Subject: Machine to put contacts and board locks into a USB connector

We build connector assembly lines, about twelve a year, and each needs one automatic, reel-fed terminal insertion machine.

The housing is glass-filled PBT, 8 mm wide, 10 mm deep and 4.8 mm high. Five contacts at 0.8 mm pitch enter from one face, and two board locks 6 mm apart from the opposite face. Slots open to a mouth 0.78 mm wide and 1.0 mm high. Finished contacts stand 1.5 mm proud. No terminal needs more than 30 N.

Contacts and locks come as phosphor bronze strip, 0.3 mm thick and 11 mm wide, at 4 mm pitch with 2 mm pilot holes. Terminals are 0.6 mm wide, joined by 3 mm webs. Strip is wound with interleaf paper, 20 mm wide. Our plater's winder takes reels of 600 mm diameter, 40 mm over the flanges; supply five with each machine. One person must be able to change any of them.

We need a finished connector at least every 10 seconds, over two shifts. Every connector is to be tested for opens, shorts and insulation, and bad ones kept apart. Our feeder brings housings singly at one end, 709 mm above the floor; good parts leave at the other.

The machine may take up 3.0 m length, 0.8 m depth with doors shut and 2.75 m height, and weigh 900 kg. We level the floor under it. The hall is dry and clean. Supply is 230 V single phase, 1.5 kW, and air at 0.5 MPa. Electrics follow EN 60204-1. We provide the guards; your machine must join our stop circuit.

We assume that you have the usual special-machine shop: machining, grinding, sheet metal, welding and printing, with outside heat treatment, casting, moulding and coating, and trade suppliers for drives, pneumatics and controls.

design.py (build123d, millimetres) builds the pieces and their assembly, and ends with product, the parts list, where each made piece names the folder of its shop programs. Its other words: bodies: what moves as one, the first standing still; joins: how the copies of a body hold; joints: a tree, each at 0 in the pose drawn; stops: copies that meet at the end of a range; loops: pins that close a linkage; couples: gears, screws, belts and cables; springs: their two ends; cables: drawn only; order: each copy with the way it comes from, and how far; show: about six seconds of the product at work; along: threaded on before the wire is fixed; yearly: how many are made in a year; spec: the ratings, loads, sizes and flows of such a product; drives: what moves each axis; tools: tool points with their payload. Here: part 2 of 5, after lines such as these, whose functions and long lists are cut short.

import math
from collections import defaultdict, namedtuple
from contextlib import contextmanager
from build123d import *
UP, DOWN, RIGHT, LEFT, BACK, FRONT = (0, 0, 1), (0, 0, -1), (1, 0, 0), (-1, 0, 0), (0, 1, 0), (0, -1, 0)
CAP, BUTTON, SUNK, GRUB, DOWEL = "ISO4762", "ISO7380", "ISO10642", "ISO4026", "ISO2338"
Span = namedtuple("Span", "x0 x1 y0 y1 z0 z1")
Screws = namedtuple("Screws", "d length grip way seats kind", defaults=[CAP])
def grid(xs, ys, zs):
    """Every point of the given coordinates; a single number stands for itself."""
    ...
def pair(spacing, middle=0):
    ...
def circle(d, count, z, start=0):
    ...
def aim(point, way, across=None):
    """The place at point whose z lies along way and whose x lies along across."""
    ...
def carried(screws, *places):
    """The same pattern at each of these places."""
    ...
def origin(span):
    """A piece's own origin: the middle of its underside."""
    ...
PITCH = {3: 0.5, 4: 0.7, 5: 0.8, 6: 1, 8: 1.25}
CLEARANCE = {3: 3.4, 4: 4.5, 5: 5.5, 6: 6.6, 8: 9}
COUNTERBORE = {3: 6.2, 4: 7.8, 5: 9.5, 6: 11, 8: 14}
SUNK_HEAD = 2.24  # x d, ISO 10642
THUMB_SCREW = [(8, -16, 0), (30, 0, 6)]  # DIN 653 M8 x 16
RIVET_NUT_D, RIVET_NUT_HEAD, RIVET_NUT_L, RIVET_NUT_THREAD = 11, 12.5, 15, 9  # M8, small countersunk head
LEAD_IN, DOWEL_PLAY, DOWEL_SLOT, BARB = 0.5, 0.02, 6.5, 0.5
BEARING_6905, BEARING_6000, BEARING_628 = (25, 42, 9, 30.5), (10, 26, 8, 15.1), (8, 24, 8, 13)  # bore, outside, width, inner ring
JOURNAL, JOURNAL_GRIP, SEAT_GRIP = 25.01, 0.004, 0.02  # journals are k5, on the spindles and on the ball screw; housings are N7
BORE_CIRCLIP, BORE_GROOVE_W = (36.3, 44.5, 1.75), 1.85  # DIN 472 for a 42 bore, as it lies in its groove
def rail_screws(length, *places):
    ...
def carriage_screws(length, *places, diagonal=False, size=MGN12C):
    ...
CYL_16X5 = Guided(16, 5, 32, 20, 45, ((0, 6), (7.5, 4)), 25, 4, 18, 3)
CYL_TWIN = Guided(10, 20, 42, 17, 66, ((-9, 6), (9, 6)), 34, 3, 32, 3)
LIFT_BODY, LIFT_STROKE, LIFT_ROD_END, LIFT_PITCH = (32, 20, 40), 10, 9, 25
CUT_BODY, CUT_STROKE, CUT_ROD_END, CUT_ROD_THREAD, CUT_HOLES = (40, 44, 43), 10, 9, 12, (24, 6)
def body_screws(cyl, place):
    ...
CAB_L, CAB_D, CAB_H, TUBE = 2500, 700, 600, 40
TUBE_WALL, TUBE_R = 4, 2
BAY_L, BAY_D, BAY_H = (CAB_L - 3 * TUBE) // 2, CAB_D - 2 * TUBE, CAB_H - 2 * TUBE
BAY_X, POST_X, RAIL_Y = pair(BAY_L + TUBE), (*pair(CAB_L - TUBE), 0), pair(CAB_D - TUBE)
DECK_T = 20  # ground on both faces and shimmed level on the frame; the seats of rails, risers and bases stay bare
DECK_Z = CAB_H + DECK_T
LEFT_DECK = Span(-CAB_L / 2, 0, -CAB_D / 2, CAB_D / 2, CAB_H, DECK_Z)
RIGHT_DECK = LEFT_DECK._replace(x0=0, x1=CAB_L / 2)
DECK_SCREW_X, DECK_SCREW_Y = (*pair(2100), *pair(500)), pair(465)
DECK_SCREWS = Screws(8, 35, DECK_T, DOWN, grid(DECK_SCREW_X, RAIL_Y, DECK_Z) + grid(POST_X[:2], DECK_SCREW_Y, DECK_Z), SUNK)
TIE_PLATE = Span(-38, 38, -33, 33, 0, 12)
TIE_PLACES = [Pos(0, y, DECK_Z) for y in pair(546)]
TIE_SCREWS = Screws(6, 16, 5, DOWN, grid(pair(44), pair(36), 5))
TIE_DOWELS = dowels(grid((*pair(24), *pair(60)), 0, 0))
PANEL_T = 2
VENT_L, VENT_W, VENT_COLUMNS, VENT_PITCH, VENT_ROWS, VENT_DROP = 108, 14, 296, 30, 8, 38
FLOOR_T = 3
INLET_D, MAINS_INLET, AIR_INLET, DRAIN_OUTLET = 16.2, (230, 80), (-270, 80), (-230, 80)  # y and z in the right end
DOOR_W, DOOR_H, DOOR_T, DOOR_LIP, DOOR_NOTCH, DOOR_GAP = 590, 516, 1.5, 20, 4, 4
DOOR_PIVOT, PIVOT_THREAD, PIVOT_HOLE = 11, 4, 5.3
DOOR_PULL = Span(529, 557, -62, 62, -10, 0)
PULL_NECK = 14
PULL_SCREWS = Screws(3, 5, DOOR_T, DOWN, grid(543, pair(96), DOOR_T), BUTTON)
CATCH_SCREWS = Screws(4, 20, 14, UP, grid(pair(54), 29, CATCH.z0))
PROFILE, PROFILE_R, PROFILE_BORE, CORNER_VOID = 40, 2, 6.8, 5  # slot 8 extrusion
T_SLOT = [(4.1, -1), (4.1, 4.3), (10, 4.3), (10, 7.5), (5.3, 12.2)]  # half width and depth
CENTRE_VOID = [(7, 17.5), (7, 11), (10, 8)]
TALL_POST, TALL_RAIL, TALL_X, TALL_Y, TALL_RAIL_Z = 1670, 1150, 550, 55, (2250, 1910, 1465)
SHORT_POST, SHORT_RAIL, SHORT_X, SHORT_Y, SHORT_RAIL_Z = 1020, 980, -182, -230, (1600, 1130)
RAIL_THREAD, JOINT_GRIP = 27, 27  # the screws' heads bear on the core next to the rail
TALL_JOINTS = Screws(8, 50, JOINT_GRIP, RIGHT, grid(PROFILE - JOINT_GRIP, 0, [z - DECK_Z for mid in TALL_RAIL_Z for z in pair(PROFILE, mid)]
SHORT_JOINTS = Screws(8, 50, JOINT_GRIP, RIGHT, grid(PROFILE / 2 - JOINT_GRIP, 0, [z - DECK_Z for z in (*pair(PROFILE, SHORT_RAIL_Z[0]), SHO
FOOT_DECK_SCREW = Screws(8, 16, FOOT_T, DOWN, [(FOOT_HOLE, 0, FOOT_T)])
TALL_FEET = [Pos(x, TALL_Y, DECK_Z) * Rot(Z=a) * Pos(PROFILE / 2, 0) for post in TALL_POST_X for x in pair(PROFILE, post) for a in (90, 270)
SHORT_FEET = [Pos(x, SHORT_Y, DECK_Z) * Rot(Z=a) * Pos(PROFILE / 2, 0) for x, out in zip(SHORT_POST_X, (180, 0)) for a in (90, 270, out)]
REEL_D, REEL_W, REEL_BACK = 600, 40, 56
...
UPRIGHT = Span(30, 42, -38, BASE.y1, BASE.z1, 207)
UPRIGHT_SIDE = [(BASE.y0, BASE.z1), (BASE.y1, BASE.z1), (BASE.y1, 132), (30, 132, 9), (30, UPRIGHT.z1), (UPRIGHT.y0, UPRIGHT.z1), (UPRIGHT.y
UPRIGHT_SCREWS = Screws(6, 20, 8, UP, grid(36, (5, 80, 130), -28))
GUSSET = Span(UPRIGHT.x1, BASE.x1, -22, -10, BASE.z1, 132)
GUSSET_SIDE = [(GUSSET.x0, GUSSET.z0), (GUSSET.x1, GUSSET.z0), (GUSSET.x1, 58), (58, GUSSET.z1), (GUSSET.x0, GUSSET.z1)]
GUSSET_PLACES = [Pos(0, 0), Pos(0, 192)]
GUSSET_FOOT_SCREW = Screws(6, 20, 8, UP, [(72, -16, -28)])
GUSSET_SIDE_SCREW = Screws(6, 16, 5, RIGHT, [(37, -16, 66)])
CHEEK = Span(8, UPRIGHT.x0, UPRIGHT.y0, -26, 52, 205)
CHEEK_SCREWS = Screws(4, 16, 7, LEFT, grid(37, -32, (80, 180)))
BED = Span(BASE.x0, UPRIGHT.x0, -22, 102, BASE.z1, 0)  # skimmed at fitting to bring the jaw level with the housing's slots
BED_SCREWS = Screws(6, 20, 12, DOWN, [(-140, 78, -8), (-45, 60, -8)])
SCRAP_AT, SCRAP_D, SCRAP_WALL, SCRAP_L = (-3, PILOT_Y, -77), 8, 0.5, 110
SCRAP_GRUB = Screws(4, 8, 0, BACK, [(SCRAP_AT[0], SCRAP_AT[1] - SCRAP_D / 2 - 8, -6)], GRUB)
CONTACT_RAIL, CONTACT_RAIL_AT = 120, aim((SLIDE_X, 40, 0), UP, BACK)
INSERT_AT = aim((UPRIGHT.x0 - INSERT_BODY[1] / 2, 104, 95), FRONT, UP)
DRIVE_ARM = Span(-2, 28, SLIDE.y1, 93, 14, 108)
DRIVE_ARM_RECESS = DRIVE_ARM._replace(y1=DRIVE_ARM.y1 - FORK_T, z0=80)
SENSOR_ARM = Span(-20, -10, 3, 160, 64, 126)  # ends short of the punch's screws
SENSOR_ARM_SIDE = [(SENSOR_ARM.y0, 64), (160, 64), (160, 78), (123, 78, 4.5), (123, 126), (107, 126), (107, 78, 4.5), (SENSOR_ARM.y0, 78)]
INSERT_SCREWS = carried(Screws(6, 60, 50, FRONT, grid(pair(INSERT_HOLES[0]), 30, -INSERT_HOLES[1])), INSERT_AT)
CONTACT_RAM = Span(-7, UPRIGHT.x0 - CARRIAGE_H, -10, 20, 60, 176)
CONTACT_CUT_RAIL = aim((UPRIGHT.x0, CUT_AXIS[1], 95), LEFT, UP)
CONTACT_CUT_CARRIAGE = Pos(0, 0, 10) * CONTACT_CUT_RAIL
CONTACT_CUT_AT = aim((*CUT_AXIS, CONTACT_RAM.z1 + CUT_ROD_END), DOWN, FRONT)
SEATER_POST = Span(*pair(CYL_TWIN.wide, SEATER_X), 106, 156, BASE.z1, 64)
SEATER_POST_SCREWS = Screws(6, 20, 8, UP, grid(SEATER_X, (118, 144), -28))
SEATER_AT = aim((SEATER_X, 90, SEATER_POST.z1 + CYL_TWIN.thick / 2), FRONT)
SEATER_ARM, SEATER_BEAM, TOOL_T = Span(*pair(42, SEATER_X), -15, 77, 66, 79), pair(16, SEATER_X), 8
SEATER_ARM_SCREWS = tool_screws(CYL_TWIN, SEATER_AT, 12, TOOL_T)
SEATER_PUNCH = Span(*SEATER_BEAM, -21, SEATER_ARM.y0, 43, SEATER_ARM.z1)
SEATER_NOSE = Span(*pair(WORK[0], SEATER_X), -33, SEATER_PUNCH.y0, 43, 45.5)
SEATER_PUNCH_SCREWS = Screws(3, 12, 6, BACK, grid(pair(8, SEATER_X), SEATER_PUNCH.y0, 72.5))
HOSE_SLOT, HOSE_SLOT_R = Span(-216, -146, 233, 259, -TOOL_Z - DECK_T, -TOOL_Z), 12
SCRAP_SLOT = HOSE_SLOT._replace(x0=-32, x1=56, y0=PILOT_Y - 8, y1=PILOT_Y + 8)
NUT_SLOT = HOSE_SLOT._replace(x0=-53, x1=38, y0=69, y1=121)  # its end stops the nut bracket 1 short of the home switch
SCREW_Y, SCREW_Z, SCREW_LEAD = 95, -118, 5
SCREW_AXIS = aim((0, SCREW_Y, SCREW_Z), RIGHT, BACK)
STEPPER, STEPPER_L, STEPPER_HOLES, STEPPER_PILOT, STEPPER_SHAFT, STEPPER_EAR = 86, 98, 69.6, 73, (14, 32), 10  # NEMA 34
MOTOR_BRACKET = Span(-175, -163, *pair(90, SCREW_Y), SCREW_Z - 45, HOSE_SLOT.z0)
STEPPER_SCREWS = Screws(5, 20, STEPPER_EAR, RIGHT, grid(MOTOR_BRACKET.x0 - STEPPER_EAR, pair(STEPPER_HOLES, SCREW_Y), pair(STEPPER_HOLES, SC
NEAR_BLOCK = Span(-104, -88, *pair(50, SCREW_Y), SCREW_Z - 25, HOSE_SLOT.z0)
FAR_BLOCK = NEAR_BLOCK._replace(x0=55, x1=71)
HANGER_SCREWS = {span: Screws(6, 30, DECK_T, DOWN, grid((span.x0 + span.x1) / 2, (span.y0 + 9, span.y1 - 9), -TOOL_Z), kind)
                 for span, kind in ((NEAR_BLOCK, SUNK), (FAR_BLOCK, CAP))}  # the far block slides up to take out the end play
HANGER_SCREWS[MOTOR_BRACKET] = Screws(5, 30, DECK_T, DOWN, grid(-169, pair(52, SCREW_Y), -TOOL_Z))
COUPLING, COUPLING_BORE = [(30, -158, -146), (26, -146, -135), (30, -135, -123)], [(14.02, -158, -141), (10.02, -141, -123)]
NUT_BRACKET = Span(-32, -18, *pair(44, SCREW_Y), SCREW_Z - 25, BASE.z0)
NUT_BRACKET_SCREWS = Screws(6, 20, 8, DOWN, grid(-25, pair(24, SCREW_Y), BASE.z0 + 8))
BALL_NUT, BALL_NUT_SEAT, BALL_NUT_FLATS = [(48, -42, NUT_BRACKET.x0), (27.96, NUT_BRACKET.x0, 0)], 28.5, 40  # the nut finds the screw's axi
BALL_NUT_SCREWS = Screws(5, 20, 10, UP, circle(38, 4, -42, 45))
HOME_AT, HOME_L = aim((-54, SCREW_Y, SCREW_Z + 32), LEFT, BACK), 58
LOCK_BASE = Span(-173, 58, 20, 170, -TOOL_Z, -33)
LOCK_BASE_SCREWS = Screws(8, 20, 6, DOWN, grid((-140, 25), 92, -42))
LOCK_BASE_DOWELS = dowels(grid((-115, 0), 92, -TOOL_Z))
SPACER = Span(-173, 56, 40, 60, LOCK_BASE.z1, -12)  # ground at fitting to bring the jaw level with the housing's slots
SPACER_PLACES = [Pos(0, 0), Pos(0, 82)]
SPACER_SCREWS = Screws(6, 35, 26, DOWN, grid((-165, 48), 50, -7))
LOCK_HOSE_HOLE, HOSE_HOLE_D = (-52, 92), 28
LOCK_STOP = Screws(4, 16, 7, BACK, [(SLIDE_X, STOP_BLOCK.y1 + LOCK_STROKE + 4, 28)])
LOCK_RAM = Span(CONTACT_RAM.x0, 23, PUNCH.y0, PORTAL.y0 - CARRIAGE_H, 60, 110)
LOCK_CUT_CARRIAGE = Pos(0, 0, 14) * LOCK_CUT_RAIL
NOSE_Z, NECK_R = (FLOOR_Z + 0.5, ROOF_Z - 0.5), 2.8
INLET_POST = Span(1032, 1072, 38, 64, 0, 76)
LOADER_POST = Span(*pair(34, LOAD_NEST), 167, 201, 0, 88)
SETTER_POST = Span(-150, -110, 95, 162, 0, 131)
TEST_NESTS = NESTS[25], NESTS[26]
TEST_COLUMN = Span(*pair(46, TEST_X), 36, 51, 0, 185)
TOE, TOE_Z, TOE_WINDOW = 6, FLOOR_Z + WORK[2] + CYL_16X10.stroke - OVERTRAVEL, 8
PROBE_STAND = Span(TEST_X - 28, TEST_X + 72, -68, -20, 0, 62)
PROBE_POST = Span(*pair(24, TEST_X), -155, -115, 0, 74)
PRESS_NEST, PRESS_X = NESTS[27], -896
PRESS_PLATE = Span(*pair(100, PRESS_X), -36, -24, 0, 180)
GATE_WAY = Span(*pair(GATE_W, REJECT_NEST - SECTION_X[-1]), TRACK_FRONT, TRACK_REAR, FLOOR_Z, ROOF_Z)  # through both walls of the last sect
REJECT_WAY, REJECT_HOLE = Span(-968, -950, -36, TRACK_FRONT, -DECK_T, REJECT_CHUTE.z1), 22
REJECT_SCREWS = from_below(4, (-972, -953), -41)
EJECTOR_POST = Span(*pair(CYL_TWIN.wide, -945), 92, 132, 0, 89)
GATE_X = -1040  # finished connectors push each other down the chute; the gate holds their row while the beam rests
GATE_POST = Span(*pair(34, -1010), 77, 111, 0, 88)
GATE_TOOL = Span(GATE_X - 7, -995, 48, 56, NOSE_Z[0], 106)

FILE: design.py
GATE_NOSE = Span(*pair(7, GATE_X), 6, GATE_TOOL.y0, *NOSE_Z)
TESTER_POST = Span(-882, -836, 70, 95, 0, 80)
TESTER = TESTER_POST._replace(z0=TESTER_POST.z1, z1=105)
TESTER_SCREWS = Screws(4, 30, 21, DOWN, grid(pair(34, -859), 82.5, 101))


def post_screws(span):
    """Two screws from below, along a post's longer side."""
    x, y = (span.x0 + span.x1) / 2, (span.y0 + span.y1) / 2
    return from_below(6, (span.x0 + 9, span.x1 - 9), y) if span.x1 - span.x0 > span.y1 - span.y0 else from_below(6, x, (span.y0 + 9, span.y1 - 9))


POSTS = [INLET_POST, LOADER_POST, SETTER_POST, TEST_COLUMN, PROBE_STAND, PROBE_POST, PRESS_PLATE, EJECTOR_POST, GATE_POST, TESTER_POST]

# ---------------------------------------------------------------- Operator box, from the foot of its post
PANEL_POST = Pos(-921, -230, DECK_Z) * Rot(Z=180)  # the box faces the front edge, with its stop button 60 in from there
POST_D, POST_WALL, POST_SEAT, BOX_Z = 32, 2, 8, 346
SOCKET, SOCKET_BORE = [(66, 0, 12), (43, 12, 40)], [(26, 0, POST_SEAT), (32.2, POST_SEAT, 40)]
SOCKET_SCREWS = Screws(4, 12, 7, DOWN, circle(55, 3, 7, 30))
BOX_SCREWS = SOCKET_SCREWS._replace(length=16)
SOCKET_GRUB, DOG_POINT, DOG_HOLE = Screws(6, 5, 0, FRONT, [(0, POST_D / 2 + 5, 27)], GRUB), (4, 3), 4.2  # ISO 4028 M6 x 8
SOCKET_PLACES = [Pos(0, 0, 0), Pos(0, 0, BOX_Z) * Rot(Y=180)]
BOX_W, BOX_D, BOX_H, BOX_KNEE, BOX_LEAN, BOX_EYE = 184, 80, 150, 40, 20, 24
BOX_SLOPE = (BOX_H - BOX_KNEE) / math.cos(math.radians(BOX_LEAN))
BOX_BROW = BOX_D / 2 - BOX_SLOPE * math.sin(math.radians(BOX_LEAN))
SHELL_PLAN = [(-BOX_W / 2, BOX_D / 2), (-BOX_W / 2, -BOX_D / 2), (BOX_W / 2, -BOX_D / 2), (BOX_W / 2, BOX_D / 2)]
CONSOLE_SIDE = [(2 * PANEL_T - BOX_D / 2, 0), (BOX_D / 2, 0), (BOX_D / 2, BOX_KNEE), (BOX_BROW, BOX_H), (2 * PANEL_T - BOX_D / 2, BOX_H)]
SCREEN_AT = aim((0, BOX_D / 2, BOX_KNEE), BACK, LEFT) * Rot(X=-BOX_LEAN) * Pos(0, BOX_SLOPE / 2)
STOP_HEAD, START_HEAD = (26, 20), (18, 12)
SCREEN, SCREEN_CUTOUT, SCREEN_DEPTH = (140, 92), (128, 80), 24
BUTTON_PLACES, BUTTON_HOLE, BUTTON_DEPTH = [aim((x, BOX_D / 2, 21), BACK) for x in (55, -55)], 16.2, 26

# ---------------------------------------------------------------- Controls inside the cabinet
BACKPLATE_L, BACKPLATE_H, BACKPLATE_T, BACKPLATE_FOOT, BACKPLATE_Y = 1000, 390, 4, 60, 62
BACKPLATE_SIDE = [(-BACKPLATE_FOOT, 0), (0, 0), (0, BACKPLATE_H)]
BACKPLATE_PLACES = [Pos(x, BACKPLATE_Y, TUBE) for x in BAY_X]
BACKPLATE_SCREWS = Screws(8, 20, BACKPLATE_T, DOWN, grid((-450, 0, 450), -35, BACKPLATE_T))
LOWER_ROW, UPPER_ROW = 160, 375


def on_backplate(x, z):
    return aim((x, BACKPLATE_Y, z), BACK, LEFT)


def on_air_side(x, z):
    """The backplates part the cabinet: all that carries air is on their other face."""
    return aim((x, BACKPLATE_Y - BACKPLATE_T, z), FRONT, RIGHT)


def ear_screws(width):
    return Screws(4, 8, EAR_T, DOWN, grid(pair(width + EAR), 0, EAR_T))


EAR, EAR_T = 14, 4.5
DIN_L, DIN_SECTION = 440, [(12.5, 1), (12.5, 7.5), (17.5, 7.5), (17.5, 6.5), (13.5, 6.5), (13.5, 0)]  # EN 60715, 35 x 7.5
DIN_PLACES = [on_backplate(x, LOWER_ROW) for x in (-850, 870)]
DIN_SCREWS = Screws(4, 6, 1, DOWN, grid(pair(400), 0, 1), BUTTON)
# Width, height, depth and x of what sits on the rails.
DIN_DEVICES = {
    "PLC": (285, 90, 86, -850),
    "Stepper supply": (86, 125, 128, 725),
    "Control supply": (40, 125, 113, 805),
    "Safety relay": (23, 99, 114, 860),
    "Contactor": (45, 77, 86, 915),
    "Breaker": (36, 85, 75, 975),
    "Isolator": (54, 85, 75, 1035),
}
DRIVER, DRIVER_X = (48, 150, 97), (520, 400, 280)
MANIFOLD, MANIFOLD_PLACES, VALVES, VALVE_PITCH = (290, 80, 60), [on_air_side(x, UPPER_ROW) for x in (-420, 705)], 16, 16
TERMINALS, TERMINALS_X, TERMINAL_PITCH = (200, 70, 45), (-330, 830), 7
VALVE_X, VALVE_PORT_Z = [(k - (VALVES - 1) / 2) * VALVE_PITCH for k in range(VALVES)], (14, 28)
SPLITTER, SPLITTER_AT, SPLITTER_X = (70, 30, 36), on_air_side(260, 400), (-24, -8, 8, 24)
AIR_UNIT, AIR_UNIT_AT, BOWL = (110, 44, 56), on_air_side(1035, UPPER_ROW), (38, 60)
RELAY_BOARD, RELAY_BOARD_HOLES, RELAY_BOARD_AT, STANDOFF_H = (160, 100, 1.6), ((-72, 0, 72), pair(46)), on_backplate(-400, LOWER_ROW), 10
RELAY_BOARD_SCREWS = Screws(3, 6, RELAY_BOARD[2], DOWN, grid(*RELAY_BOARD_HOLES, STANDOFF_H + RELAY_BOARD[2]))
MOTOR_TERMINAL_X, MAINS_TERMINAL_X, COIL_TERMINAL_X, BOARD_HOLE_D = (-36, -12, 12, 36, 60), -60, 12, 3.2
MAINS_PITCH = 7.62
EARTH_TERMINAL_X = MAINS_TERMINAL_X - MAINS_PITCH
RELAY_COVER, RELAY_COVER_WALL, LEAD_NOTCH = (196, 132, 40), 2, (8, 19)
RELAY_COVER_SCREWS = Screws(4, 45, RELAY_COVER[2], DOWN, grid(pair(184), 0, RELAY_COVER[2]))
EARTH_BAR, EARTH_PLACES = (80, 12, 12), [on_backplate(x, 62) for x in pair(2116)]
EARTH_STUD_L, DOOR_STUD, STRAP_Y = 14, 60, 280
FRAME_STUD, DECK_STUDS = Pos(1068, 200, TUBE), [aim((x, 260, CAB_H), DOWN) for x in pair(2156)]
GANTRY_EARTH = Screws(8, 10, 0, LEFT, [(0, 0, 60)])  # over a foot bracket
EARTHED_FEET = {"tall right": TALL_FEET[6], "short right": SHORT_FEET[3]}
BIN, BIN_WALL, BIN_PLACES = (840, 145, 100), 2, [Pos(-620, -118, TUBE), Pos(540, -76, TUBE)]

# Holes in the deck for hoses and leads
GROMMET, GROMMET_WALL = [(4, -DECK_T - 2, -DECK_T), (0.6, -DECK_T, 0)], 1.5  # flange and sleeve: how much wider than the hole, from z, to z
DECK_HOLES = {"press": (-951, -156), "pusher": (1190, -160), "pusher ports": (1172, -30), "loader": (1060, 185), "setter": (-140, 125),
              "clamp": (-736, 10), "probe": (-812, -282), "exit": (-975, 115), "tall left": (-65, 145), "tall right": (1165, 145),
              "short left": (-735, -185), "short right": (328, -145)}
DECK_DOWELS = [carried(TIE_DOWELS, *TIE_PLACES), carried(RISER_DOWELS, *[TRACK * Pos(x, 0) for x in SECTION_X]),
               carried(ENTRY_DOWELS, TRACK), carried(EXIT_DOWELS, TRACK), carried(LOCK_BASE_DOWELS, *LOCK_HEADS.values())]


# ================================================================ Features
ON, UNDER = (Align.CENTER, Align.CENTER, Align.MIN), (Align.CENTER, Align.CENTER, Align.MAX)
CUT = Mode.SUBTRACT


def datum(span):
    """Lets a piece take the sizes of its unit while it is built round its own origin."""
    return Locations(origin(span).inverse())


def block(*spans, mode=Mode.ADD):
    for span in spans:
        with Locations(origin(span)):
            Box(span.x1 - span.x0, span.y1 - span.y0, span.z1 - span.z0, align=ON, mode=mode)


def outline(corners):
    """A polygon; a third number rounds that corner."""
    points = [c[:2] for c in corners]
    turning = sum(a[0] * b[1] - a[1] * b[0] for a, b in zip(points, points[1:] + points[:1]))
    with BuildSketch() as shape:
        Polygon(*(points if turning > 0 else points[::-1]), align=None)
        for x, y, *radius in corners:
            if radius:
                fillet(shape.vertices().sort_by_distance((x, y, 0))[0], radius[0])
    return shape.sketch


def prism(sketch, axis, start, end, mode=Mode.ADD):
    """Extrudes a sketch along x (drawn in y, z), y (in x, z) or z."""
    plane, way = {"x": (Plane.YZ.offset(start), RIGHT), "y": (Plane.XZ.offset(-start), BACK), "z": (Plane.XY.offset(start), UP)}[axis]
    add(extrude(plane * sketch, end - start, dir=way, mode=Mode.PRIVATE), mode=mode)


def window(span, radius):
    prism(outline([(span.x0, span.y0, radius), (span.x1, span.y0, radius), (span.x1, span.y1, radius), (span.x0, span.y1, radius)]), "z", span.z0, span.z1, CUT)


def rod(d, length, way, *points, mode=Mode.ADD):
    with Locations([aim(p, way) for p in points]):
        Cylinder(d / 2, length, align=ON, mode=mode)


def bore(d, depth, way, *points):
    rod(d, depth, way, *points, mode=CUT)


def countersink(mouth, d, way, *points):
    with Locations([aim(p, way) for p in points]):
        Cone(mouth / 2, d / 2, (mouth - d) / 2, align=ON, mode=CUT)


def seat(d, depth, way, *points):
    """A fitted bore with its lead-in."""
    bore(d, depth, way, *points)
    countersink(d + 2 * LEAD_IN, d, way, *points)


def hexagon(flats, start, end, mode=Mode.ADD):
    with BuildSketch() as shape:
        RegularPolygon(flats / 2, 6, major_radius=False)
    prism(shape.sketch, "z", start, end, mode)


def along(screws, distance):
    return [Vector(s) + Vector(screws.way) * distance for s in screws.seats]


def clearance(*patterns, sink=50):
    """Through holes, sunk for the heads where these bear below the face."""
    for s in patterns:
        bore(CLEARANCE[s.d], s.grip, s.way, *s.seats)
        if s.kind == SUNK:
            countersink(SUNK_HEAD * s.d, CLEARANCE[s.d], s.way, *s.seats)
        elif sink:
            bore(COUNTERBORE[s.d], sink, -Vector(s.way), *s.seats)


def tap_sizes(d, engaged):
    """The core drill and the depths of thread and hole: tapped two pitches past the screw's tip, and drilled three more."""
    depth = math.ceil(engaged + 2 * PITCH[d] - 1e-6)
    return round(d - PITCH[d] + 0.01, 1), depth, depth + math.ceil(3 * PITCH[d])


def thread(d, engaged, way, *mouths, stock=math.inf):
    """A blind thread, or one right through thin stock."""
    core, depth, drilled = tap_sizes(d, engaged)
    if stock < drilled + 0.3 * d + 1.5:
        bore(d, stock, way, *mouths)
    else:
        bore(d, depth, way, *mouths)
        bore(core, drilled, way, *mouths)


def tapped(span, *patterns):
    """The threads that these screws take in the piece that fills span."""
    for s in patterns:
        axis = max(range(3), key=lambda k: abs(s.way[k]))
        mouths = [m for m in along(s, s.grip) if all(span[2 * k] - 1 < v < span[2 * k + 1] + 1 for k, v in enumerate(m))]
        if mouths:
            thread(s.d, s.length - s.grip, s.way, *mouths, stock=abs(span[2 * axis + (s.way[axis] > 0)] - tuple(mouths[0])[axis]))


def dowel_holes(pins):
    """A foot slips over its pins: a blind hole takes the first, and slots that point at it take the others."""
    first, *others = along(pins, pins.grip)
    seat(pins.d + DOWEL_PLAY, pins.grip + 1.5, UP, first)
    with BuildSketch() as slots:
        for at in others:
            with Locations((at.X, at.Y)):
                SlotOverall(DOWEL_SLOT, pins.d + DOWEL_PLAY, rotation=math.degrees(math.atan2(at.Y - first.Y, at.X - first.X)))
    prism(slots.sketch, "z", first.Z, first.Z + pins.grip + LEAD_IN, CUT)


def grub_hole(grub, outside=0):
    """A set screw's thread down to the bore, behind a clearance hole where it lies deep."""
    bore(grub.d, grub.length + (2 if outside else 4), grub.way, *along(grub, 0 if outside else -2))
    if outside:
        bore(CLEARANCE[grub.d], outside, -Vector(grub.way), *grub.seats)


def stepped(steps, inside=False):
    """Radius and z along a turned outside or bore, with a lead-in at its ends and on its shoulders."""
    sign, points = -1 if inside else 1, []
    for k, (d, start, end) in enumerate(steps):
        for z, way, other in ((start, 1, k - 1), (end, -1, k + 1)):
            free = not 0 <= other < len(steps) or (not inside and d - steps[other][0] > 3)
            lead = [(d / 2 - sign * LEAD_IN, z), (d / 2, z + way * LEAD_IN)][::way]
            points += lead if free and end - start > 2 else [(d / 2, z)]
    return points


def spun(corners, mode=Mode.ADD):
    add(revolve(Plane.XZ * outline(corners), Axis.Z, mode=Mode.PRIVATE), mode=mode)


def turned(outside, inside=None):
    spun(stepped(outside) + (stepped(inside, True)[::-1] if inside else [(0, outside[-1][2]), (0, outside[0][1])]))


def folded(corners, thickness, radius=None):
    """The section of a sheet whose outside follows the corners and that turns left at each."""
    radius, points = radius or thickness, [Vector(c) for c in corners]
    normals = [(b - a).normalized().rotate(Axis.Z, 90) for a, b in zip(points, points[1:])]
    inner = [p + (m + n) * (thickness / (1 + m.dot(n))) for p, m, n in zip(points, normals[:1] + normals, normals + normals[-1:])]
    sides = [[(p.X, p.Y, r)[: 3 if 0 < k < len(points) - 1 else 2] for k, p in enumerate(side)] for side, r in ((points, radius + thickness), (inner, radius))]
    return outline(sides[0] + sides[1][::-1])


def mirrored(half):
    return [*half, *[(-x, y) for x, y in half[::-1]]]


def fork_slot(middle, bottom):
    """An upward-open slot for the neck of a rod coupling."""
    with BuildSketch() as shape, Locations((middle, bottom + 20)):
        SlotCenterToCenter(40, FORK_W, rotation=90)
    return shape.sketch


# ================================================================ Cabinet
def square_tube(length):
    with BuildSketch() as section:
        RectangleRounded(TUBE, TUBE, TUBE_R)
        Rectangle(TUBE - 2 * TUBE_WALL, TUBE - 2 * TUBE_WALL, mode=CUT)
    prism(section.sketch, "x", -length / 2, length / 2)


def rivet_nut_holes(wall, *points):
    bore(RIVET_NUT_D, wall, DOWN, *points)
    countersink(RIVET_NUT_HEAD, RIVET_NUT_D, DOWN, *points)


def make_top_beam():
    with BuildPart() as p:
        square_tube(CAB_L)
        rivet_nut_holes(TUBE_WALL, *grid(DECK_SCREW_X, 0, TUBE / 2))
        bore(CATCH_SCREWS.d, TUBE_WALL, UP, *[(bay + x, y - TUBE / 2, -TUBE / 2) for bay in BAY_X for x, y, _ in CATCH_SCREWS.seats])
        bore(PIVOT_THREAD, TUBE_WALL, UP, *pivot_holes(-TUBE / 2))
    return p.part


def pivot_holes(z):
    return grid([x for bay in BAY_X for x in pair(BAY_L - 2 * (DOOR_GAP + DOOR_PIVOT), bay)], DOOR_PIVOT - TUBE / 2, z)


def make_bottom_beam():
    with BuildPart() as p:
        square_tube(CAB_L)
        bore(PIVOT_THREAD, TUBE_WALL, DOWN, *pivot_holes(TUBE / 2))
    return p.part


def make_beam_cap():
    with BuildPart() as p:
        Box(TUBE - 2 * TUBE_WALL - 0.2, TUBE - 2 * TUBE_WALL - 0.2, FLOOR_T, align=ON)
    return p.part


def make_frame_post():
    with BuildPart() as p:
        square_tube(BAY_H)
    return p.part


def make_top_crossbar():
    with BuildPart() as p:
        square_tube(BAY_D)
        rivet_nut_holes(TUBE_WALL, *grid(DECK_SCREW_Y, 0, TUBE / 2))
    return p.part


def make_bottom_crossbar():
    with BuildPart() as p:
        square_tube(BAY_D)
    return p.part


def make_floor_panel():
    with BuildPart() as p:
        Box(BAY_L, BAY_D, FLOOR_T, align=ON)
        rivet_nut_holes(FLOOR_T, *[(x, y + BACKPLATE_Y, FLOOR_T) for x, y, _ in BACKPLATE_SCREWS.seats])
    return p.part


def end_panel(inlets):
    with BuildPart() as p:
        with BuildSketch():
            Rectangle(BAY_D, BAY_H)
            with Locations((0, -VENT_DROP)), GridLocations(VENT_COLUMNS, VENT_PITCH, 2, VENT_ROWS):
                SlotOverall(VENT_L, VENT_W, mode=CUT)
        extrude(amount=PANEL_T)
        for y, z in inlets:
            bore(INLET_D, PANEL_T, UP, (y, z - CAB_H / 2, 0))
    return p.part


def make_left_end_panel():
    return end_panel([])


def make_right_end_panel():
    return end_panel([MAINS_INLET, AIR_INLET, DRAIN_OUTLET])


def make_door():
    with BuildPart() as p:
        prism(folded([(0, DOOR_LIP), (0, 0), (DOOR_W, 0), (DOOR_W, DOOR_LIP)], DOOR_T), "y", *pair(DOOR_H - 2 * DOOR_NOTCH))
        prism(folded(mirrored([(-DOOR_H / 2, DOOR_LIP), (-DOOR_H / 2, 0)]), DOOR_T), "x", DOOR_NOTCH, DOOR_W - DOOR_NOTCH)
        bore(PIVOT_HOLE, DOOR_H, BACK, (DOOR_PIVOT, -DOOR_H / 2, DOOR_PIVOT))
        clearance(PULL_SCREWS)
    return p.part


def make_door_pull():
    with BuildPart() as p, datum(DOOR_PULL):
        middle = (DOOR_PULL.x0 + DOOR_PULL.x1) / 2
        block(DOOR_PULL._replace(z1=DOOR_PULL.z0 + 3), Span(*pair(PULL_NECK, middle), *DOOR_PULL[2:]))
        tapped(DOOR_PULL, PULL_SCREWS)
    return p.part


def deck(span):
    contact, lock = CONTACT_HEADS.values(), LOCK_HEADS.values()
    below = [ENTRY_SCREWS, EXIT_SCREWS, CHUTE_SCREWS, REJECT_SCREWS, *map(post_screws, POSTS)]
    with BuildPart() as p, datum(span):
        block(span)
        clearance(DECK_SCREWS, *[carried(s, TRACK) for s in below], *[carried(s, *contact) for s in HANGER_SCREWS.values()], sink=0)
        tapped(span, carried(TIE_SCREWS, *TIE_PLACES), carried(FOOT_DECK_SCREW, *TALL_FEET, *SHORT_FEET), carried(SOCKET_SCREWS, PANEL_POST))
        tapped(span, carried(RISER_SCREWS, *[TRACK * Pos(x, 0) for x in SECTION_X]), carried(LIFT_SCREWS, TRACK), carried(PUSH_MOUNT_SCREWS, TRACK))
        tapped(span, carried(rail_screws(TRAVERSE_RAIL, *TRAVERSE_RAILS), *contact), carried(LOCK_BASE_SCREWS, *lock))
        bore(HOSE_HOLE_D, DECK_T, DOWN, *[(x, y, DECK_Z) for x, y in DECK_HOLES.values()], PANEL_POST.position)
        with Locations(*contact):
            for slot, radius in ((HOSE_SLOT, HOSE_SLOT_R), (SCRAP_SLOT, 7), (NUT_SLOT, 3.5)):
                window(slot, radius)
        with Locations(*lock):
            bore(HOSE_HOLE_D, DECK_T, DOWN, (*LOCK_HOSE_HOLE, -TOOL_Z))
            bore(SCRAP_D + 2, DECK_T, DOWN, (*SCRAP_AT[:2], -TOOL_Z))
        with Locations(TRACK):
            bore(LIFT_HOLE_D, DECK_T, DOWN, *[(x + LIFT_HOLE, LIFT_Y, 0) for x in LIFT_X])
            bore(REJECT_HOLE, DECK_T, UP, origin(REJECT_WAY).position)
        for pins in DECK_DOWELS:
            seat(pins.d, DECK_T, DOWN, *along(pins, pins.grip))
    return p.part


def make_left_deck():
    return deck(LEFT_DECK)


def make_right_deck():
    return deck(RIGHT_DECK)


def plain(span, through=(), threads=()):
    """A squared block with its clearance holes and its tapped holes."""
    with BuildPart() as p, datum(span):
        block(span)
        clearance(*through)
        tapped(span, *threads)
    return p.part


def make_tie_plate():
    with BuildPart() as p, datum(TIE_PLATE):
        block(TIE_PLATE)
        clearance(TIE_SCREWS)
        dowel_holes(TIE_DOWELS)
    return p.part


# ================================================================ Gantries
def profile_section(cells):
    """40 x 40 or 40 x 80 extrusion, the long side along x."""
    width, slot = cells * PROFILE, outline(mirrored([(x, PROFILE / 2 - depth) for x, depth in T_SLOT]))
    void = outline(mirrored(CENTRE_VOID + [(x, -y) for x, y in CENTRE_VOID[::-1]]))
    ends = pair(width - PROFILE)
    with BuildSketch() as section:
        RectangleRounded(width, PROFILE, PROFILE_R)
        with Locations([Pos(x, 0) * Rot(Z=a) for x, out in zip(ends, (90, 270)) for a in (0, 180, out)][2 * (cells == 1):]):
            add(slot, mode=CUT)
        with GridLocations(PROFILE, 0, cells, 1):
            Circle(PROFILE_BORE / 2, mode=CUT)
        with GridLocations(width - 2 * CORNER_VOID, PROFILE - 2 * CORNER_VOID, 2, 2):
            Rectangle(CORNER_VOID, CORNER_VOID, mode=CUT)
        if cells == 2:
            add(void, mode=CUT)
    return section.sketch


def gantry_post(cells, length, joints):
    with BuildPart() as p:
        prism(profile_section(cells), "z", 0, length)
        clearance(joints, sink=cells * PROFILE)
    return p.part


def gantry_rail(cells, length):
    with BuildPart() as p:
        prism(profile_section(cells), "z", *pair(length))
        for z, way in zip(pair(length), (UP, DOWN)):
            bore(TALL_JOINTS.d, RAIL_THREAD, way, *grid(pair(PROFILE) if cells == 2 else 0, 0, z))
    return p.part


def make_tall_post():
    return gantry_post(2, TALL_POST, TALL_JOINTS)


def make_short_post():
    return gantry_post(1, SHORT_POST, SHORT_JOINTS)


def make_tall_gantry_rail():
    return gantry_rail(2, TALL_RAIL)


def make_upper_front_rail():
    return gantry_rail(2, SHORT_RAIL)


def make_lower_front_rail():
    return gantry_rail(1, SHORT_RAIL)


# ================================================================ Reels and paper spools
def make_reel_block():
    with BuildPart() as p, datum(REEL_BLOCK):
        block(REEL_BLOCK)
        seat(AXLE_SPIGOT, REEL_BLOCK.z1 - AXLE[0][1] + 0.5, DOWN, (0, 0, REEL_BLOCK.z1))
        clearance(REEL_BLOCK_SCREWS, AXLE_SCREW)
    return p.part


def shaft_flat(start, end):
    block(Span(-10, 10, -20, -SHAFT_FLAT, start, end), mode=CUT)


def make_reel_axle():
    with BuildPart() as p:
        turned(AXLE)
        thread(AXLE_SCREW.d, AXLE_SCREW.length - AXLE_SCREW.grip, UP, (0, 0, AXLE[0][1]))
    return p.part


def thumb_thread(z):
    d, tip, _ = THUMB_SCREW[0]
    thread(d, -tip, DOWN, (0, 0, z))


def make_reel_hub():
    with BuildPart() as p:
        spun([*stepped(HUB), (0, ARBOR_END), (0, HUB_BORE[-1][2]), *stepped(HUB_BORE, True)[::-1]])
        bore(HUB_GROOVE[0], BORE_GROOVE_W, UP, (0, 0, HUB_GROOVE[1]))
        thumb_thread(ARBOR_END)
        seat(DRIVE_PIN.d, DRIVE_PIN.grip, DOWN, *along(DRIVE_PIN, DRIVE_PIN.grip))
    return p.part

def make_collar_boss():
    with BuildPart() as p:
        turned(BOSS)
        clearance(BOSS_SCREW)
        shaft_flat(*BOSS_FLAT)
    return p.part


def make_reel_core():
    with BuildPart() as p:
        turned(REEL_CORE, REEL_CORE_BORE)
        bore(FLANGE_SCREWS.d, REEL_W, UP, *circle(HUB_CIRCLE, 4, REEL_BACK))
        block(HOOK, mode=CUT)
    return p.part


def reel_flange(arrow, notched=False):
    with BuildPart() as p:
        with BuildSketch():
            Circle(REEL_D / 2)
            Circle(REEL_EYE / 2, mode=CUT)
            if notched:
                SlotCenterPoint((0, REEL_EYE / 2), (0, DRIVE_PIN.seats[0][1] + LEAD_IN), DRIVE_NOTCH, mode=CUT)
            with PolarLocations(REEL_HOLE_CIRCLE / 2, 4):
                Circle(REEL_HOLE_D / 2, mode=CUT)
            with PolarLocations(REEL_SLOT_CIRCLE / 2, 4, 45):
                SlotOverall(REEL_SLOT_L, REEL_SLOT_W, mode=CUT)
        extrude(amount=FLANGE_T)
        bore(*CORE_RECESS, UP, (0, 0, 0))
        clearance(FLANGE_SCREWS)
        prism(arrow, "z", FLANGE_T - ARROW_DEPTH, FLANGE_T, CUT)
    return p.part


def make_outer_reel_flange():
    arrow = STRAIGHT_ARROW_AT * outline([(x, y, ARROW_R) for x, y in STRAIGHT_ARROW])
    return reel_flange(arrow)


def make_inner_reel_flange():
    with BuildSketch() as arrow:
        with BuildLine():
            ThreePointArc(*CURVED_ARROW[:3])
            Polyline(*CURVED_ARROW[2:7])
            ThreePointArc(*CURVED_ARROW[6:])
            Line(CURVED_ARROW[-1], CURVED_ARROW[0])
        make_face()
        fillet(arrow.vertices(), ARROW_R)
    return reel_flange(arrow.sketch, notched=True)


def ring(inside, outside, height):
    with BuildPart() as p:
        Cylinder(outside / 2, height, align=ON)
        Cylinder(inside / 2, height, align=ON, mode=CUT)
    return p.part


def make_drag_plate():
    return ring(*DRAG_PLATE)


def make_drag_felt():
    return ring(*FELT)


def motor_plate(motor):
    span = spool_plate(motor)
    with BuildPart() as p, datum(span):
        block(span)
        seat(HOUSING_PILOT, span.z1, DOWN, (0, 0, span.z1))
        clearance(spool_plate_screws(motor))
        tapped(span, gearmotor_screws(motor), HOUSING_SCREWS)
    return p.part


def make_large_motor_plate():
    return motor_plate(MOTOR_25W)


def make_small_motor_plate():
    return motor_plate(MOTOR_6W)


def make_spindle_housing():
    with BuildPart() as p:
        turned(HOUSING, HOUSING_BORE)
        clearance(HOUSING_SCREWS, sink=0)
        bore(KEY_HOLE, 20, FRONT, *SPINDLE_GRUB.seats)
    return p.part


def spindle(steps):
    turned(steps)
    seat(*SPINDLE_BORE, UP, (0, 0, steps[0][1]))
    grub_hole(SPINDLE_GRUB)


def make_spool_spindle():
    with BuildPart() as p:
        spindle(SPINDLE)
        shaft_flat(*SPINDLE_FLAT)
    return p.part


def make_short_spindle():
    with BuildPart() as p:
        spindle(SHORT_SPINDLE)
        thumb_thread(SHORT_SPINDLE[-1][2])
    return p.part


def make_spool_flange():
    return ring(SPOOL_EYE, SPOOL_D, SPOOL_T)


def make_spool_core():
    with BuildPart() as p:
        turned(SPOOL_CORE, SPOOL_CORE_BORE)
    return p.part


def make_clamp_collar():
    with BuildPart() as p:
        turned(COLLAR, COLLAR_BORE)
        grub_hole(COLLAR_GRUB)
    return p.part


# ================================================================ Track and transfer
def riser(lifts):
    with BuildPart() as p, datum(RISER):
        block(RISER, WALL_KEY)
        block(CHANNEL, mode=CUT)
        if lifts:
            window(LIFT_WINDOW, 10.5)
            mouth = (PILLAR_X, LIFT_Y, CHANNEL.z0)
            bore(BUSHING[1] + 4, WALL_KEY.z1, UP, mouth)
            seat(BUSHING[1] - SEAT_GRIP, BUSHING[2], DOWN, mouth)
            bore(PILLAR_D + 4, CHANNEL.z0, DOWN, mouth)
        clearance(RISER_SCREWS)
        dowel_holes(RISER_DOWELS)
        tapped(RISER, *LOW_SCREWS.values())
    return p.part


def make_riser():
    return riser(lifts=False)


def make_lift_riser():
    return riser(lifts=True)


def tail_way(span):
    block(span._replace(y0=-TAIL_WAY, y1=TAIL_WAY, z0=TAIL_Z), mode=CUT)


def groove_lead(span, side):
    length, depth = GROOVE_LEAD
    prism(outline([(span.x1 - length, side * GROOVE), (span.x1, side * GROOVE), (span.x1, side * (GROOVE + depth))]), "z", FLOOR_Z, ROOF_Z, CUT)


def track_wall(side, high, gate=False, holes=()):
    """A high wall carries the cover; the tools reach over a low one."""
    span = REAR_WALL if side > 0 else FRONT_WALL
    with BuildPart() as p, datum(span):
        block(span if high else span._replace(z1=RIB_Z))
        block(CHANNEL, WALL_KEY._replace(z1=WALL_KEY.z1 + 1), HOUSING_WAY, mode=CUT)
        groove_lead(span, side)
        if high and side > 0:
            tail_way(span)
        if not high:
            block(Span(span.x0, span.x1, *sorted((side * (GROOVE + RIB_W), side * TRACK_REAR)), LOW_WALL_Z, ROOF_Z), mode=CUT)
        if gate:
            block(GATE_WAY, mode=CUT)
        if holes:
            bore(BLOW_HOLE_D, span.y1 - span.y0, BACK, *holes)
        clearance((HIGH_SCREWS if high else LOW_SCREWS)[side])
    return p.part


def make_high_front_wall():
    return track_wall(-1, True)


def make_low_rear_wall():
    return track_wall(1, False)


def make_low_front_wall():
    return track_wall(-1, False, holes=BLOW_HOLES)


def make_high_rear_wall():
    return track_wall(1, True)


def make_reject_front_wall():
    return track_wall(-1, False, gate=True)


def make_reject_rear_wall():
    return track_wall(1, True, gate=True)


def track_cover(span, side, notches=(), sensors=()):
    with BuildPart() as p, datum(span):
        block(span)
        clearance(carried(HIGH_SCREWS[side], *[Pos(x, 0) for x in SECTION_X]), COVER_END_SCREWS)
        block(*[Span(*pair(TOE_WINDOW, x), span.y0, TOE_WINDOW / 2, span.z0, span.z1) for x in notches], mode=CUT)
        for x in sensors:
            bore(4, COVER_T, UP, (x, 0, ROOF_Z))
    return p.part


def make_entry_cover():
    return track_cover(ENTRY_COVER, -1, sensors=[LOAD_NEST])


def make_contact_cover():
    return track_cover(CONTACT_COVER, -1)


def make_setter_cover():
    return track_cover(SETTER_COVER, -1)


def make_lock_cover():
    return track_cover(LOCK_COVER, 1, notches=[*TEST_NESTS, PRESS_NEST])


def end_grooves(span, cross_x, cross_w):
    """The groove for the housings, and the way in to it from behind."""
    block(span._replace(y0=-GROOVE, y1=GROOVE, z0=FLOOR_Z), Span(*pair(cross_w, cross_x), 0, span.y1, FLOOR_Z, ROOF_Z), mode=CUT)
    block(span._replace(y0=-FINGER_SLOT, y1=FINGER_SLOT, z0=RAKE_TAIL - 1), mode=CUT)


def make_entry_block():
    with BuildPart() as p, datum(ENTRY_BLOCK):
        block(ENTRY_BLOCK)
        block(ENTRY_REBATE, mode=CUT)
        end_grooves(ENTRY_BLOCK, LOAD_NEST, WORK[0] + 0.2)
        far_edge = p.edges().filter_by(Axis.X).sort_by_distance((origin(ENTRY_BLOCK).inverse() * Pos(LOAD_NEST, -FINGER_SLOT, FLOOR_Z)).position)[0]
        chamfer(far_edge, ENTRY_LEAD)
        tapped(ENTRY_BLOCK, ENTRY_SCREWS, COVER_END_SCREWS)
        dowel_holes(ENTRY_DOWELS)
    return p.part


def make_exit_block():
    with BuildPart() as p, datum(EXIT_BLOCK):
        block(EXIT_BLOCK)
        end_grooves(EXIT_BLOCK, GATE_X, WORK[0])
        tail_way(EXIT_BLOCK)
        for side in (-1, 1):
            groove_lead(EXIT_BLOCK, side)
        tapped(EXIT_BLOCK, EXIT_SCREWS, COVER_END_SCREWS)
        dowel_holes(EXIT_DOWELS)
    return p.part


def make_chute():
    """Its x axis runs along the sloping groove."""
    with BuildPart() as p:
        with Locations(CHUTE_AT.inverse()):
            top, end = EXIT_BLOCK.x0, EXIT_BLOCK.x0 - CHUTE_L
            side = [(top, 0), (top, CHUTE_H), (end, CHUTE_H - CHUTE_L * math.tan(math.radians(CHUTE_SLOPE))), (end, 0)]
            prism(outline(side), "y", TRACK_FRONT, TRACK_FRONT + CHUTE_W)
            thread(CHUTE_SCREWS.d, CHUTE_SCREWS.length - DECK_T, UP, *along(CHUTE_SCREWS, DECK_T))
        block(Span(-2 * CHUTE_L, 0, *pair(CHUTE_GROOVE[0]), -CHUTE_GROOVE[1], 1), mode=CUT)
    return p.part


def make_lift_bar():
    with BuildPart() as p, datum(LIFT_BAR):
        block(LIFT_BAR)
        clearance(PILLAR_SCREWS)
        bore(CLEARANCE[4], PILLAR_SCREWS.grip, UP, *LIFT_BAR_SEATS)
        tapped(LIFT_BAR, rail_screws(RAKE_RAIL, *RAKE_RAILS))
    return p.part


def make_transfer_rake():
    """Each pocket carries a housing on, and holds it at its nest while the tools work. The last finger only pushes."""
    finger = [(FINGER_W, RAKE_BACK), (FINGER_W, RAKE.z1), (POCKET_LEAD[0], RAKE.z1), (0, RAKE.z1 - POCKET_LEAD[1]), (0, RAKE_BACK)]
    pocket = [*finger, *[(-POCKET_L - x, z) for x, z in finger[::-1]]]
    fingers = [(face + x, z) for face in FINGER_X for x, z in (pocket if face > RAKE.x0 else finger[:-1])]
    belly = [(RAKE_BELLY[0] - 10, RAKE_TAIL), (RAKE_BELLY[0], RAKE.z0), (RAKE_BELLY[1], RAKE.z0), (RAKE_BELLY[1] + 10, RAKE_TAIL)]
    with BuildPart() as p, datum(RAKE):
        prism(outline([(RAKE.x0, RAKE_TAIL), *belly, (RAKE.x1, RAKE_TAIL), (RAKE.x1, RAKE_BACK), *fingers]), "y", RAKE.y0, RAKE.y1)
        clearance(RAKE_SCREWS, DRIVE_BLOCK_SCREWS)
    return p.part


def make_drive_block():
    with BuildPart() as p, datum(DRIVE_BLOCK):
        block(DRIVE_BLOCK)
        block(DRIVE_BLOCK._replace(x1=RAKE.x1, y1=RAKE.y1), COUPLING_WAY, mode=CUT)
        prism(fork_slot(PUSH_Y, PUSH_AT.position.Z - LIFT_STROKE - 1), "x", COUPLING_WAY.x1, DRIVE_BLOCK.x1, CUT)
        tapped(DRIVE_BLOCK, DRIVE_BLOCK_SCREWS)
    return p.part


def make_pusher_mount():
    with BuildPart() as p, datum(PUSH_MOUNT):
        block(PUSH_MOUNT)
        block(PUSH_MOUNT_STEP, mode=CUT)
        clearance(PUSH_MOUNT_SCREWS, PUSH_HEAD_SCREWS)
    return p.part


# ================================================================ Tooling head
def make_guide_stand():
    with BuildPart() as p, datum(STAND):
        prism(outline(STAND_PLAN), "z", STAND.z0, STAND.z1)
        block(STOP_LUG)
        block(STAND._replace(y1=GUIDE.y1, z0=GUIDE.z0), mode=CUT)
        clearance(GUIDE_SCREWS, LEAF_SCREWS, STAND_SCREWS)
        tapped(STAND, DIE_SCREWS, LOOP_SCREWS, body_screws(CYL_16X5, FEED_AT))
        bore(FEED_STOP.d, FEED_STOP.length, FEED_STOP.way, *FEED_STOP.seats)
        dowel_holes(STAND_DOWELS)
    return p.part


def make_loop_bracket():
    with BuildPart() as p:
        prism(folded(LOOP_SIDE, LOOP_T), "y", *pair(LOOP_W, PILOT_Y))
        clearance(LOOP_SCREWS, sink=0)
        bore(4, SENSOR_L, DOWN, LOOP_SENSOR_AT.position)
    return p.part


def make_strip_guide():
    with BuildPart() as p, datum(GUIDE):
        block(GUIDE)
        block(STRIP_WAY, mode=CUT)
        for groove in (PAWL_GROOVE, FINGER_GROOVE):
            window(groove, 1.1)
        clearance(GUIDE_SCREWS, LEAF_SCREWS)
    return p.part


def make_die_insert():
    with BuildPart() as p, datum(DIE):
        prism(outline(DIE_PLAN), "z", DIE.z0, DIE.z1)
        block(STRIP_WAY, JAW_WAY, WHEEL_RELIEF, mode=CUT)
        bore(PILOT_D, STRIP_Z, DOWN, (*PILOT_XY, STRIP_Z))
        clearance(DIE_SCREWS)
    return p.part


def make_strip_cover():
    """Strips the strip off the pilot pin. A key reaches the die's screws through it."""
    s, mouth = STRIP_COVER, COVER_MOUTH / math.tan(math.radians(STRIP_LEAD))
    with BuildSketch() as slots:
        for x, length in COVER_SLOTS:
            with Locations((x, PILOT_Y)):
                SlotOverall(length, COVER_SLOT_W)
        SlotCenterPoint((s.x1, PILOT_Y), PILOT_XY, PILOT_NOTCH)
    with BuildPart() as p, datum(s):
        prism(outline([(s.x0 + mouth, s.z0), (s.x1, s.z0), (s.x1, s.z1), (s.x0, s.z1), (s.x0, s.z0 + COVER_MOUTH)]), "y", s.y0, s.y1)
        prism(slots.sketch, "z", s.z0, s.z1, CUT)
        bore(PAD_HOLE, COVER_T, UP, (*PAD_AT[:2], s.z0))
        bore(4, COVER_T, UP, (*SENSOR_XY, s.z0))
        bore(KEY_WAY, s.z1, UP, *DIE_SCREWS.seats)
        clearance(GUIDE_SCREWS, LEAF_SCREWS)
    return p.part


def make_drag_pad():
    with BuildPart() as p:
        spun([(0, 0), *PAD_SIDE, (0, PAD_H)])
    return p.part


def make_check_leaf():
    """One arm presses the drag pad; the other is the non-return finger in the pilot holes."""
    bend = math.radians(LEAF_BEND)
    tip = (LEAF_ROOT + LEAF_FINGER * math.cos(bend), LEAF_T - LEAF_FINGER * math.sin(bend))
    with BuildPart() as p:
        prism(outline(LEAF_PLAN), "z", 0, LEAF_T)
        prism(folded([tip, (LEAF_ROOT, LEAF_T), (LEAF_PLAN[4][0], LEAF_T)], LEAF_T, LEAF_R), "y", *pair(LEAF_FINGER_W, PILOT_Y))
        clearance(carried(LEAF_SCREWS, Pos(0, 0, -STRIP_COVER.z1)))
    return p.part


def make_pawl_carrier():
    with BuildPart() as p, datum(CARRIER):
        block(CARRIER)
        block(*CARRIER_STEPS, mode=CUT)
        clearance(CARRIER_SCREWS)
        thread(3, 5, BACK, PAWL_PIVOT)
        bore(SPRING_GRUB.d, CARRIER.z1 - CARRIER_STEPS[0].z1, DOWN, *SPRING_GRUB.seats)
    return p.part


def make_feed_pawl():
    with BuildPart() as p, datum(PAWL):
        prism(outline(PAWL_SIDE), "y", PAWL.y0, PAWL.y1)
        block(PAWL_RELIEF, mode=CUT)
        bore(PAWL_EYE, 6, FRONT, PAWL_PIVOT)
        bore(PAWL_SPRING_D + 0.3, 3, UP, PAWL_SPRING_AT)
    return p.part


def make_pawl_spring():
    return ring(PAWL_SPRING_D - 2 * PAWL_SPRING_WIRE, PAWL_SPRING_D, PAWL_SPRING_L)


def make_inserter_slide():
    with BuildPart() as p, datum(SLIDE):
        block(SLIDE)
        block(*SLIDE_REBATES, mode=CUT)
        clearance(SLIDE_SCREWS, sink=0)
        tapped(SLIDE, JAW_SCREWS, LOCK_STOP, DRIVE_SCREWS)
    return p.part


def make_inserter_jaw():
    with BuildPart() as p, datum(JAW):
        block(JAW)
        block(JAW_POCKET, JAW_RUN_OUT, JAW_RELIEF, mode=CUT)
        clearance(JAW_SCREWS)
        tapped(JAW, CLAMP_SCREWS)
    return p.part


def make_jaw_clamp():
    """A short tongue over the pocket. The terminal lifts it by its bevel and is held with 11 N; the barbs, once in the housing, draw it out again."""
    s, bevel = JAW_CLAMP, JAW_LEAD / math.tan(math.radians(JAW_BEVEL))
    with BuildPart() as p, datum(s):
        prism(outline([(s.x0, s.y0), (s.x1, s.y0), (s.x1, s.y1), (CLAMP_ROOT, s.y1), (CLAMP_ROOT, STRIP_Y[1], 1), (s.x0, STRIP_Y[1])]), "z", s.z0, s.z1)
        prism(outline([(s.x0, s.z0), (s.x0 + bevel, s.z0), (s.x0, s.z0 + JAW_LEAD)]), "y", s.y0, s.y1, CUT)
        clearance(CLAMP_SCREWS)
    return p.part


def make_shear_punch():
    """The blade takes the web only, and passes behind the terminals."""
    toe = BLADE.z0 + (BLADE.y1 - BLADE.y0) * math.tan(math.radians(BLADE_RAKE))
    with BuildPart() as p, datum(PUNCH):
        side = [(PUNCH.y0, BLADE.z1), (BLADE.y0, BLADE.z1, 2.2), (BLADE.y0, toe), (BLADE.y1, BLADE.z0), (PUNCH.y1, PUNCH.z1), (PUNCH.y0, PUNCH.z1)]
        prism(outline(side), "x", PUNCH.x0, PUNCH.x1)
        block(PUNCH._replace(x1=BLADE.x0, z1=BLADE.z1), mode=CUT)
        seat(*PILOT_SHANK, DOWN, (*PILOT_XY, PUNCH.z1))
        bore(PILOT_NOTCH, PILOT_L, DOWN, (*PILOT_XY, PUNCH.z1))
        clearance(PUNCH_SCREWS)
    return p.part


def cutter_ram(span, carriage):
    with BuildPart() as p, datum(span):
        block(span)
        block(span._replace(x1=PUNCH.x1, z1=PUNCH.z1), mode=CUT)
        clearance(carriage_screws(16, carriage))
        tapped(span, PUNCH_SCREWS)
        thread(8, CUT_ROD_THREAD, DOWN, (*CUT_AXIS, span.z1))
    return p.part


def make_contact_ram():
    return cutter_ram(CONTACT_RAM, CONTACT_CUT_CARRIAGE)


def make_lock_ram():
    return cutter_ram(LOCK_RAM, LOCK_CUT_CARRIAGE)


def head_holes(span, rail):
    """What a plate needs to carry the tooling head."""
    tapped(span, GUIDE_SCREWS, LEAF_SCREWS, STAND_SCREWS, rail)
    seat(STAND_DOWELS.d, -span.z0, DOWN, *along(STAND_DOWELS, STAND_DOWELS.grip))
    seat(SCRAP_D + 0.2, -span.z0, DOWN, (*SCRAP_AT[:2], 0))
    grub_hole(SCRAP_GRUB, outside=25)


def make_scrap_tube():
    return ring(SCRAP_D - 2 * SCRAP_WALL, SCRAP_D, SCRAP_L)


# ================================================================ Contact station
def make_station_base():
    through = [BASE_SCREWS, UPRIGHT_SCREWS, SEATER_POST_SCREWS, NUT_BRACKET_SCREWS, carried(GUSSET_FOOT_SCREW, *GUSSET_PLACES)]
    with BuildPart() as p, datum(BASE):
        block(BASE)
        clearance(*through)
        tapped(BASE, BED_SCREWS)
        bore(SCRAP_D + 1, SCRAP_L, UP, SCRAP_AT)
    return p.part


def make_upright():
    with BuildPart() as p, datum(UPRIGHT):
        prism(outline(UPRIGHT_SIDE), "x", UPRIGHT.x0, UPRIGHT.x1)
        clearance(CHEEK_SCREWS, cutter_screws(CONTACT_CUT_AT), carried(GUSSET_SIDE_SCREW, *GUSSET_PLACES))
        tapped(UPRIGHT, UPRIGHT_SCREWS, INSERT_SCREWS, rail_screws(CUT_RAIL, CONTACT_CUT_RAIL))
    return p.part


def make_gusset():
    with BuildPart() as p, datum(GUSSET):
        prism(outline(GUSSET_SIDE), "y", GUSSET.y0, GUSSET.y1)
        tapped(GUSSET, GUSSET_FOOT_SCREW, GUSSET_SIDE_SCREW)
    return p.part


def make_cutter_cheek():
    return plain(CHEEK, threads=[CHEEK_SCREWS])


def make_tool_bed():
    with BuildPart() as p, datum(BED):
        block(BED)
        clearance(BED_SCREWS, NUT_BRACKET_SCREWS, BASE_SCREWS)
        head_holes(BED, rail_screws(CONTACT_RAIL, CONTACT_RAIL_AT))
    return p.part


def make_drive_arm():
    with BuildPart() as p, datum(DRIVE_ARM):
        block(DRIVE_ARM)
        block(DRIVE_ARM_RECESS, mode=CUT)
        prism(fork_slot(INSERT_AT.position.X, INSERT_AT.position.Z - 1), "y", DRIVE_ARM.y0, DRIVE_ARM.y1, CUT)
        clearance(DRIVE_SCREWS)
    return p.part


def make_sensor_arm():
    with BuildPart() as p, datum(SENSOR_ARM):
        prism(outline(SENSOR_ARM_SIDE), "x", SENSOR_ARM.x0, SENSOR_ARM.x1)
        clearance(INSERT_SCREWS)
        bore(4, SENSOR_L, UP, (*SENSOR_XY, SENSOR_ARM.z0))
    return p.part

def make_seater_post():
    return plain(SEATER_POST, threads=[SEATER_POST_SCREWS, body_screws(CYL_TWIN, SEATER_AT)])


def make_seater_arm():
    s, (left, right), neck = SEATER_ARM, SEATER_BEAM, SEATER_ARM.y1 - TOOL_T
    with BuildPart() as p, datum(s):
        prism(outline([(left, s.y0), (right, s.y0), (right, neck, 4.5), (s.x1, neck), (s.x1, s.y1), (s.x0, s.y1), (s.x0, neck), (left, neck, 4.5)]), "z", s.z0, s.z1)
        clearance(SEATER_ARM_SCREWS, sink=0)
        tapped(s, SEATER_PUNCH_SCREWS)
    return p.part


def nosed_tool(root, screws, nose):
    with BuildPart() as p, datum(root):
        block(root, nose)
        clearance(screws, sink=0)
    return p.part


def make_seater_punch():
    return nosed_tool(SEATER_PUNCH, SEATER_PUNCH_SCREWS, SEATER_NOSE)


def make_stepper_bracket():
    with BuildPart() as p, datum(MOTOR_BRACKET):
        block(MOTOR_BRACKET)
        seat(STEPPER_PILOT + 0.05, 3, RIGHT, (MOTOR_BRACKET.x0, SCREW_Y, SCREW_Z))
        bore(COUPLING[0][0] + 4, 12, RIGHT, (MOTOR_BRACKET.x0, SCREW_Y, SCREW_Z))
        tapped(MOTOR_BRACKET, STEPPER_SCREWS, HANGER_SCREWS[MOTOR_BRACKET])
    return p.part


def bearing_block(span, bearing, face, way):
    block(span)
    seat(bearing[1] - SEAT_GRIP, bearing[2], way, (face, SCREW_Y, SCREW_Z))
    bore(bearing[1] - 4, span.x1 - span.x0, way, (face, SCREW_Y, SCREW_Z))
    tapped(span, HANGER_SCREWS[span])


def make_near_bearing_block():
    with BuildPart() as p, datum(NEAR_BLOCK):
        bearing_block(NEAR_BLOCK, BEARING_6000, NEAR_BLOCK.x1, LEFT)
        bore(8, HOME_L, LEFT, HOME_AT.position)
    return p.part


def make_far_bearing_block():
    with BuildPart() as p, datum(FAR_BLOCK):
        bearing_block(FAR_BLOCK, BEARING_628, FAR_BLOCK.x0, RIGHT)
    return p.part


def make_nut_bracket():
    with BuildPart() as p, datum(NUT_BRACKET):
        block(NUT_BRACKET)
        seat(BALL_NUT_SEAT, NUT_BRACKET.x1 - NUT_BRACKET.x0, RIGHT, (NUT_BRACKET.x0, SCREW_Y, SCREW_Z))
        tapped(NUT_BRACKET, NUT_BRACKET_SCREWS, carried(BALL_NUT_SCREWS, SCREW_AXIS))
    return p.part


# ================================================================ Board lock station
def make_lock_base():
    with BuildPart() as p, datum(LOCK_BASE):
        block(LOCK_BASE)
        clearance(LOCK_BASE_SCREWS)
        tapped(LOCK_BASE, carried(SPACER_SCREWS, *SPACER_PLACES))
        dowel_holes(LOCK_BASE_DOWELS)
        bore(HOSE_HOLE_D, TOOL_Z, DOWN, (*LOCK_HOSE_HOLE, 0))
    return p.part


def make_lock_spacer():
    return plain(SPACER, [SPACER_SCREWS])
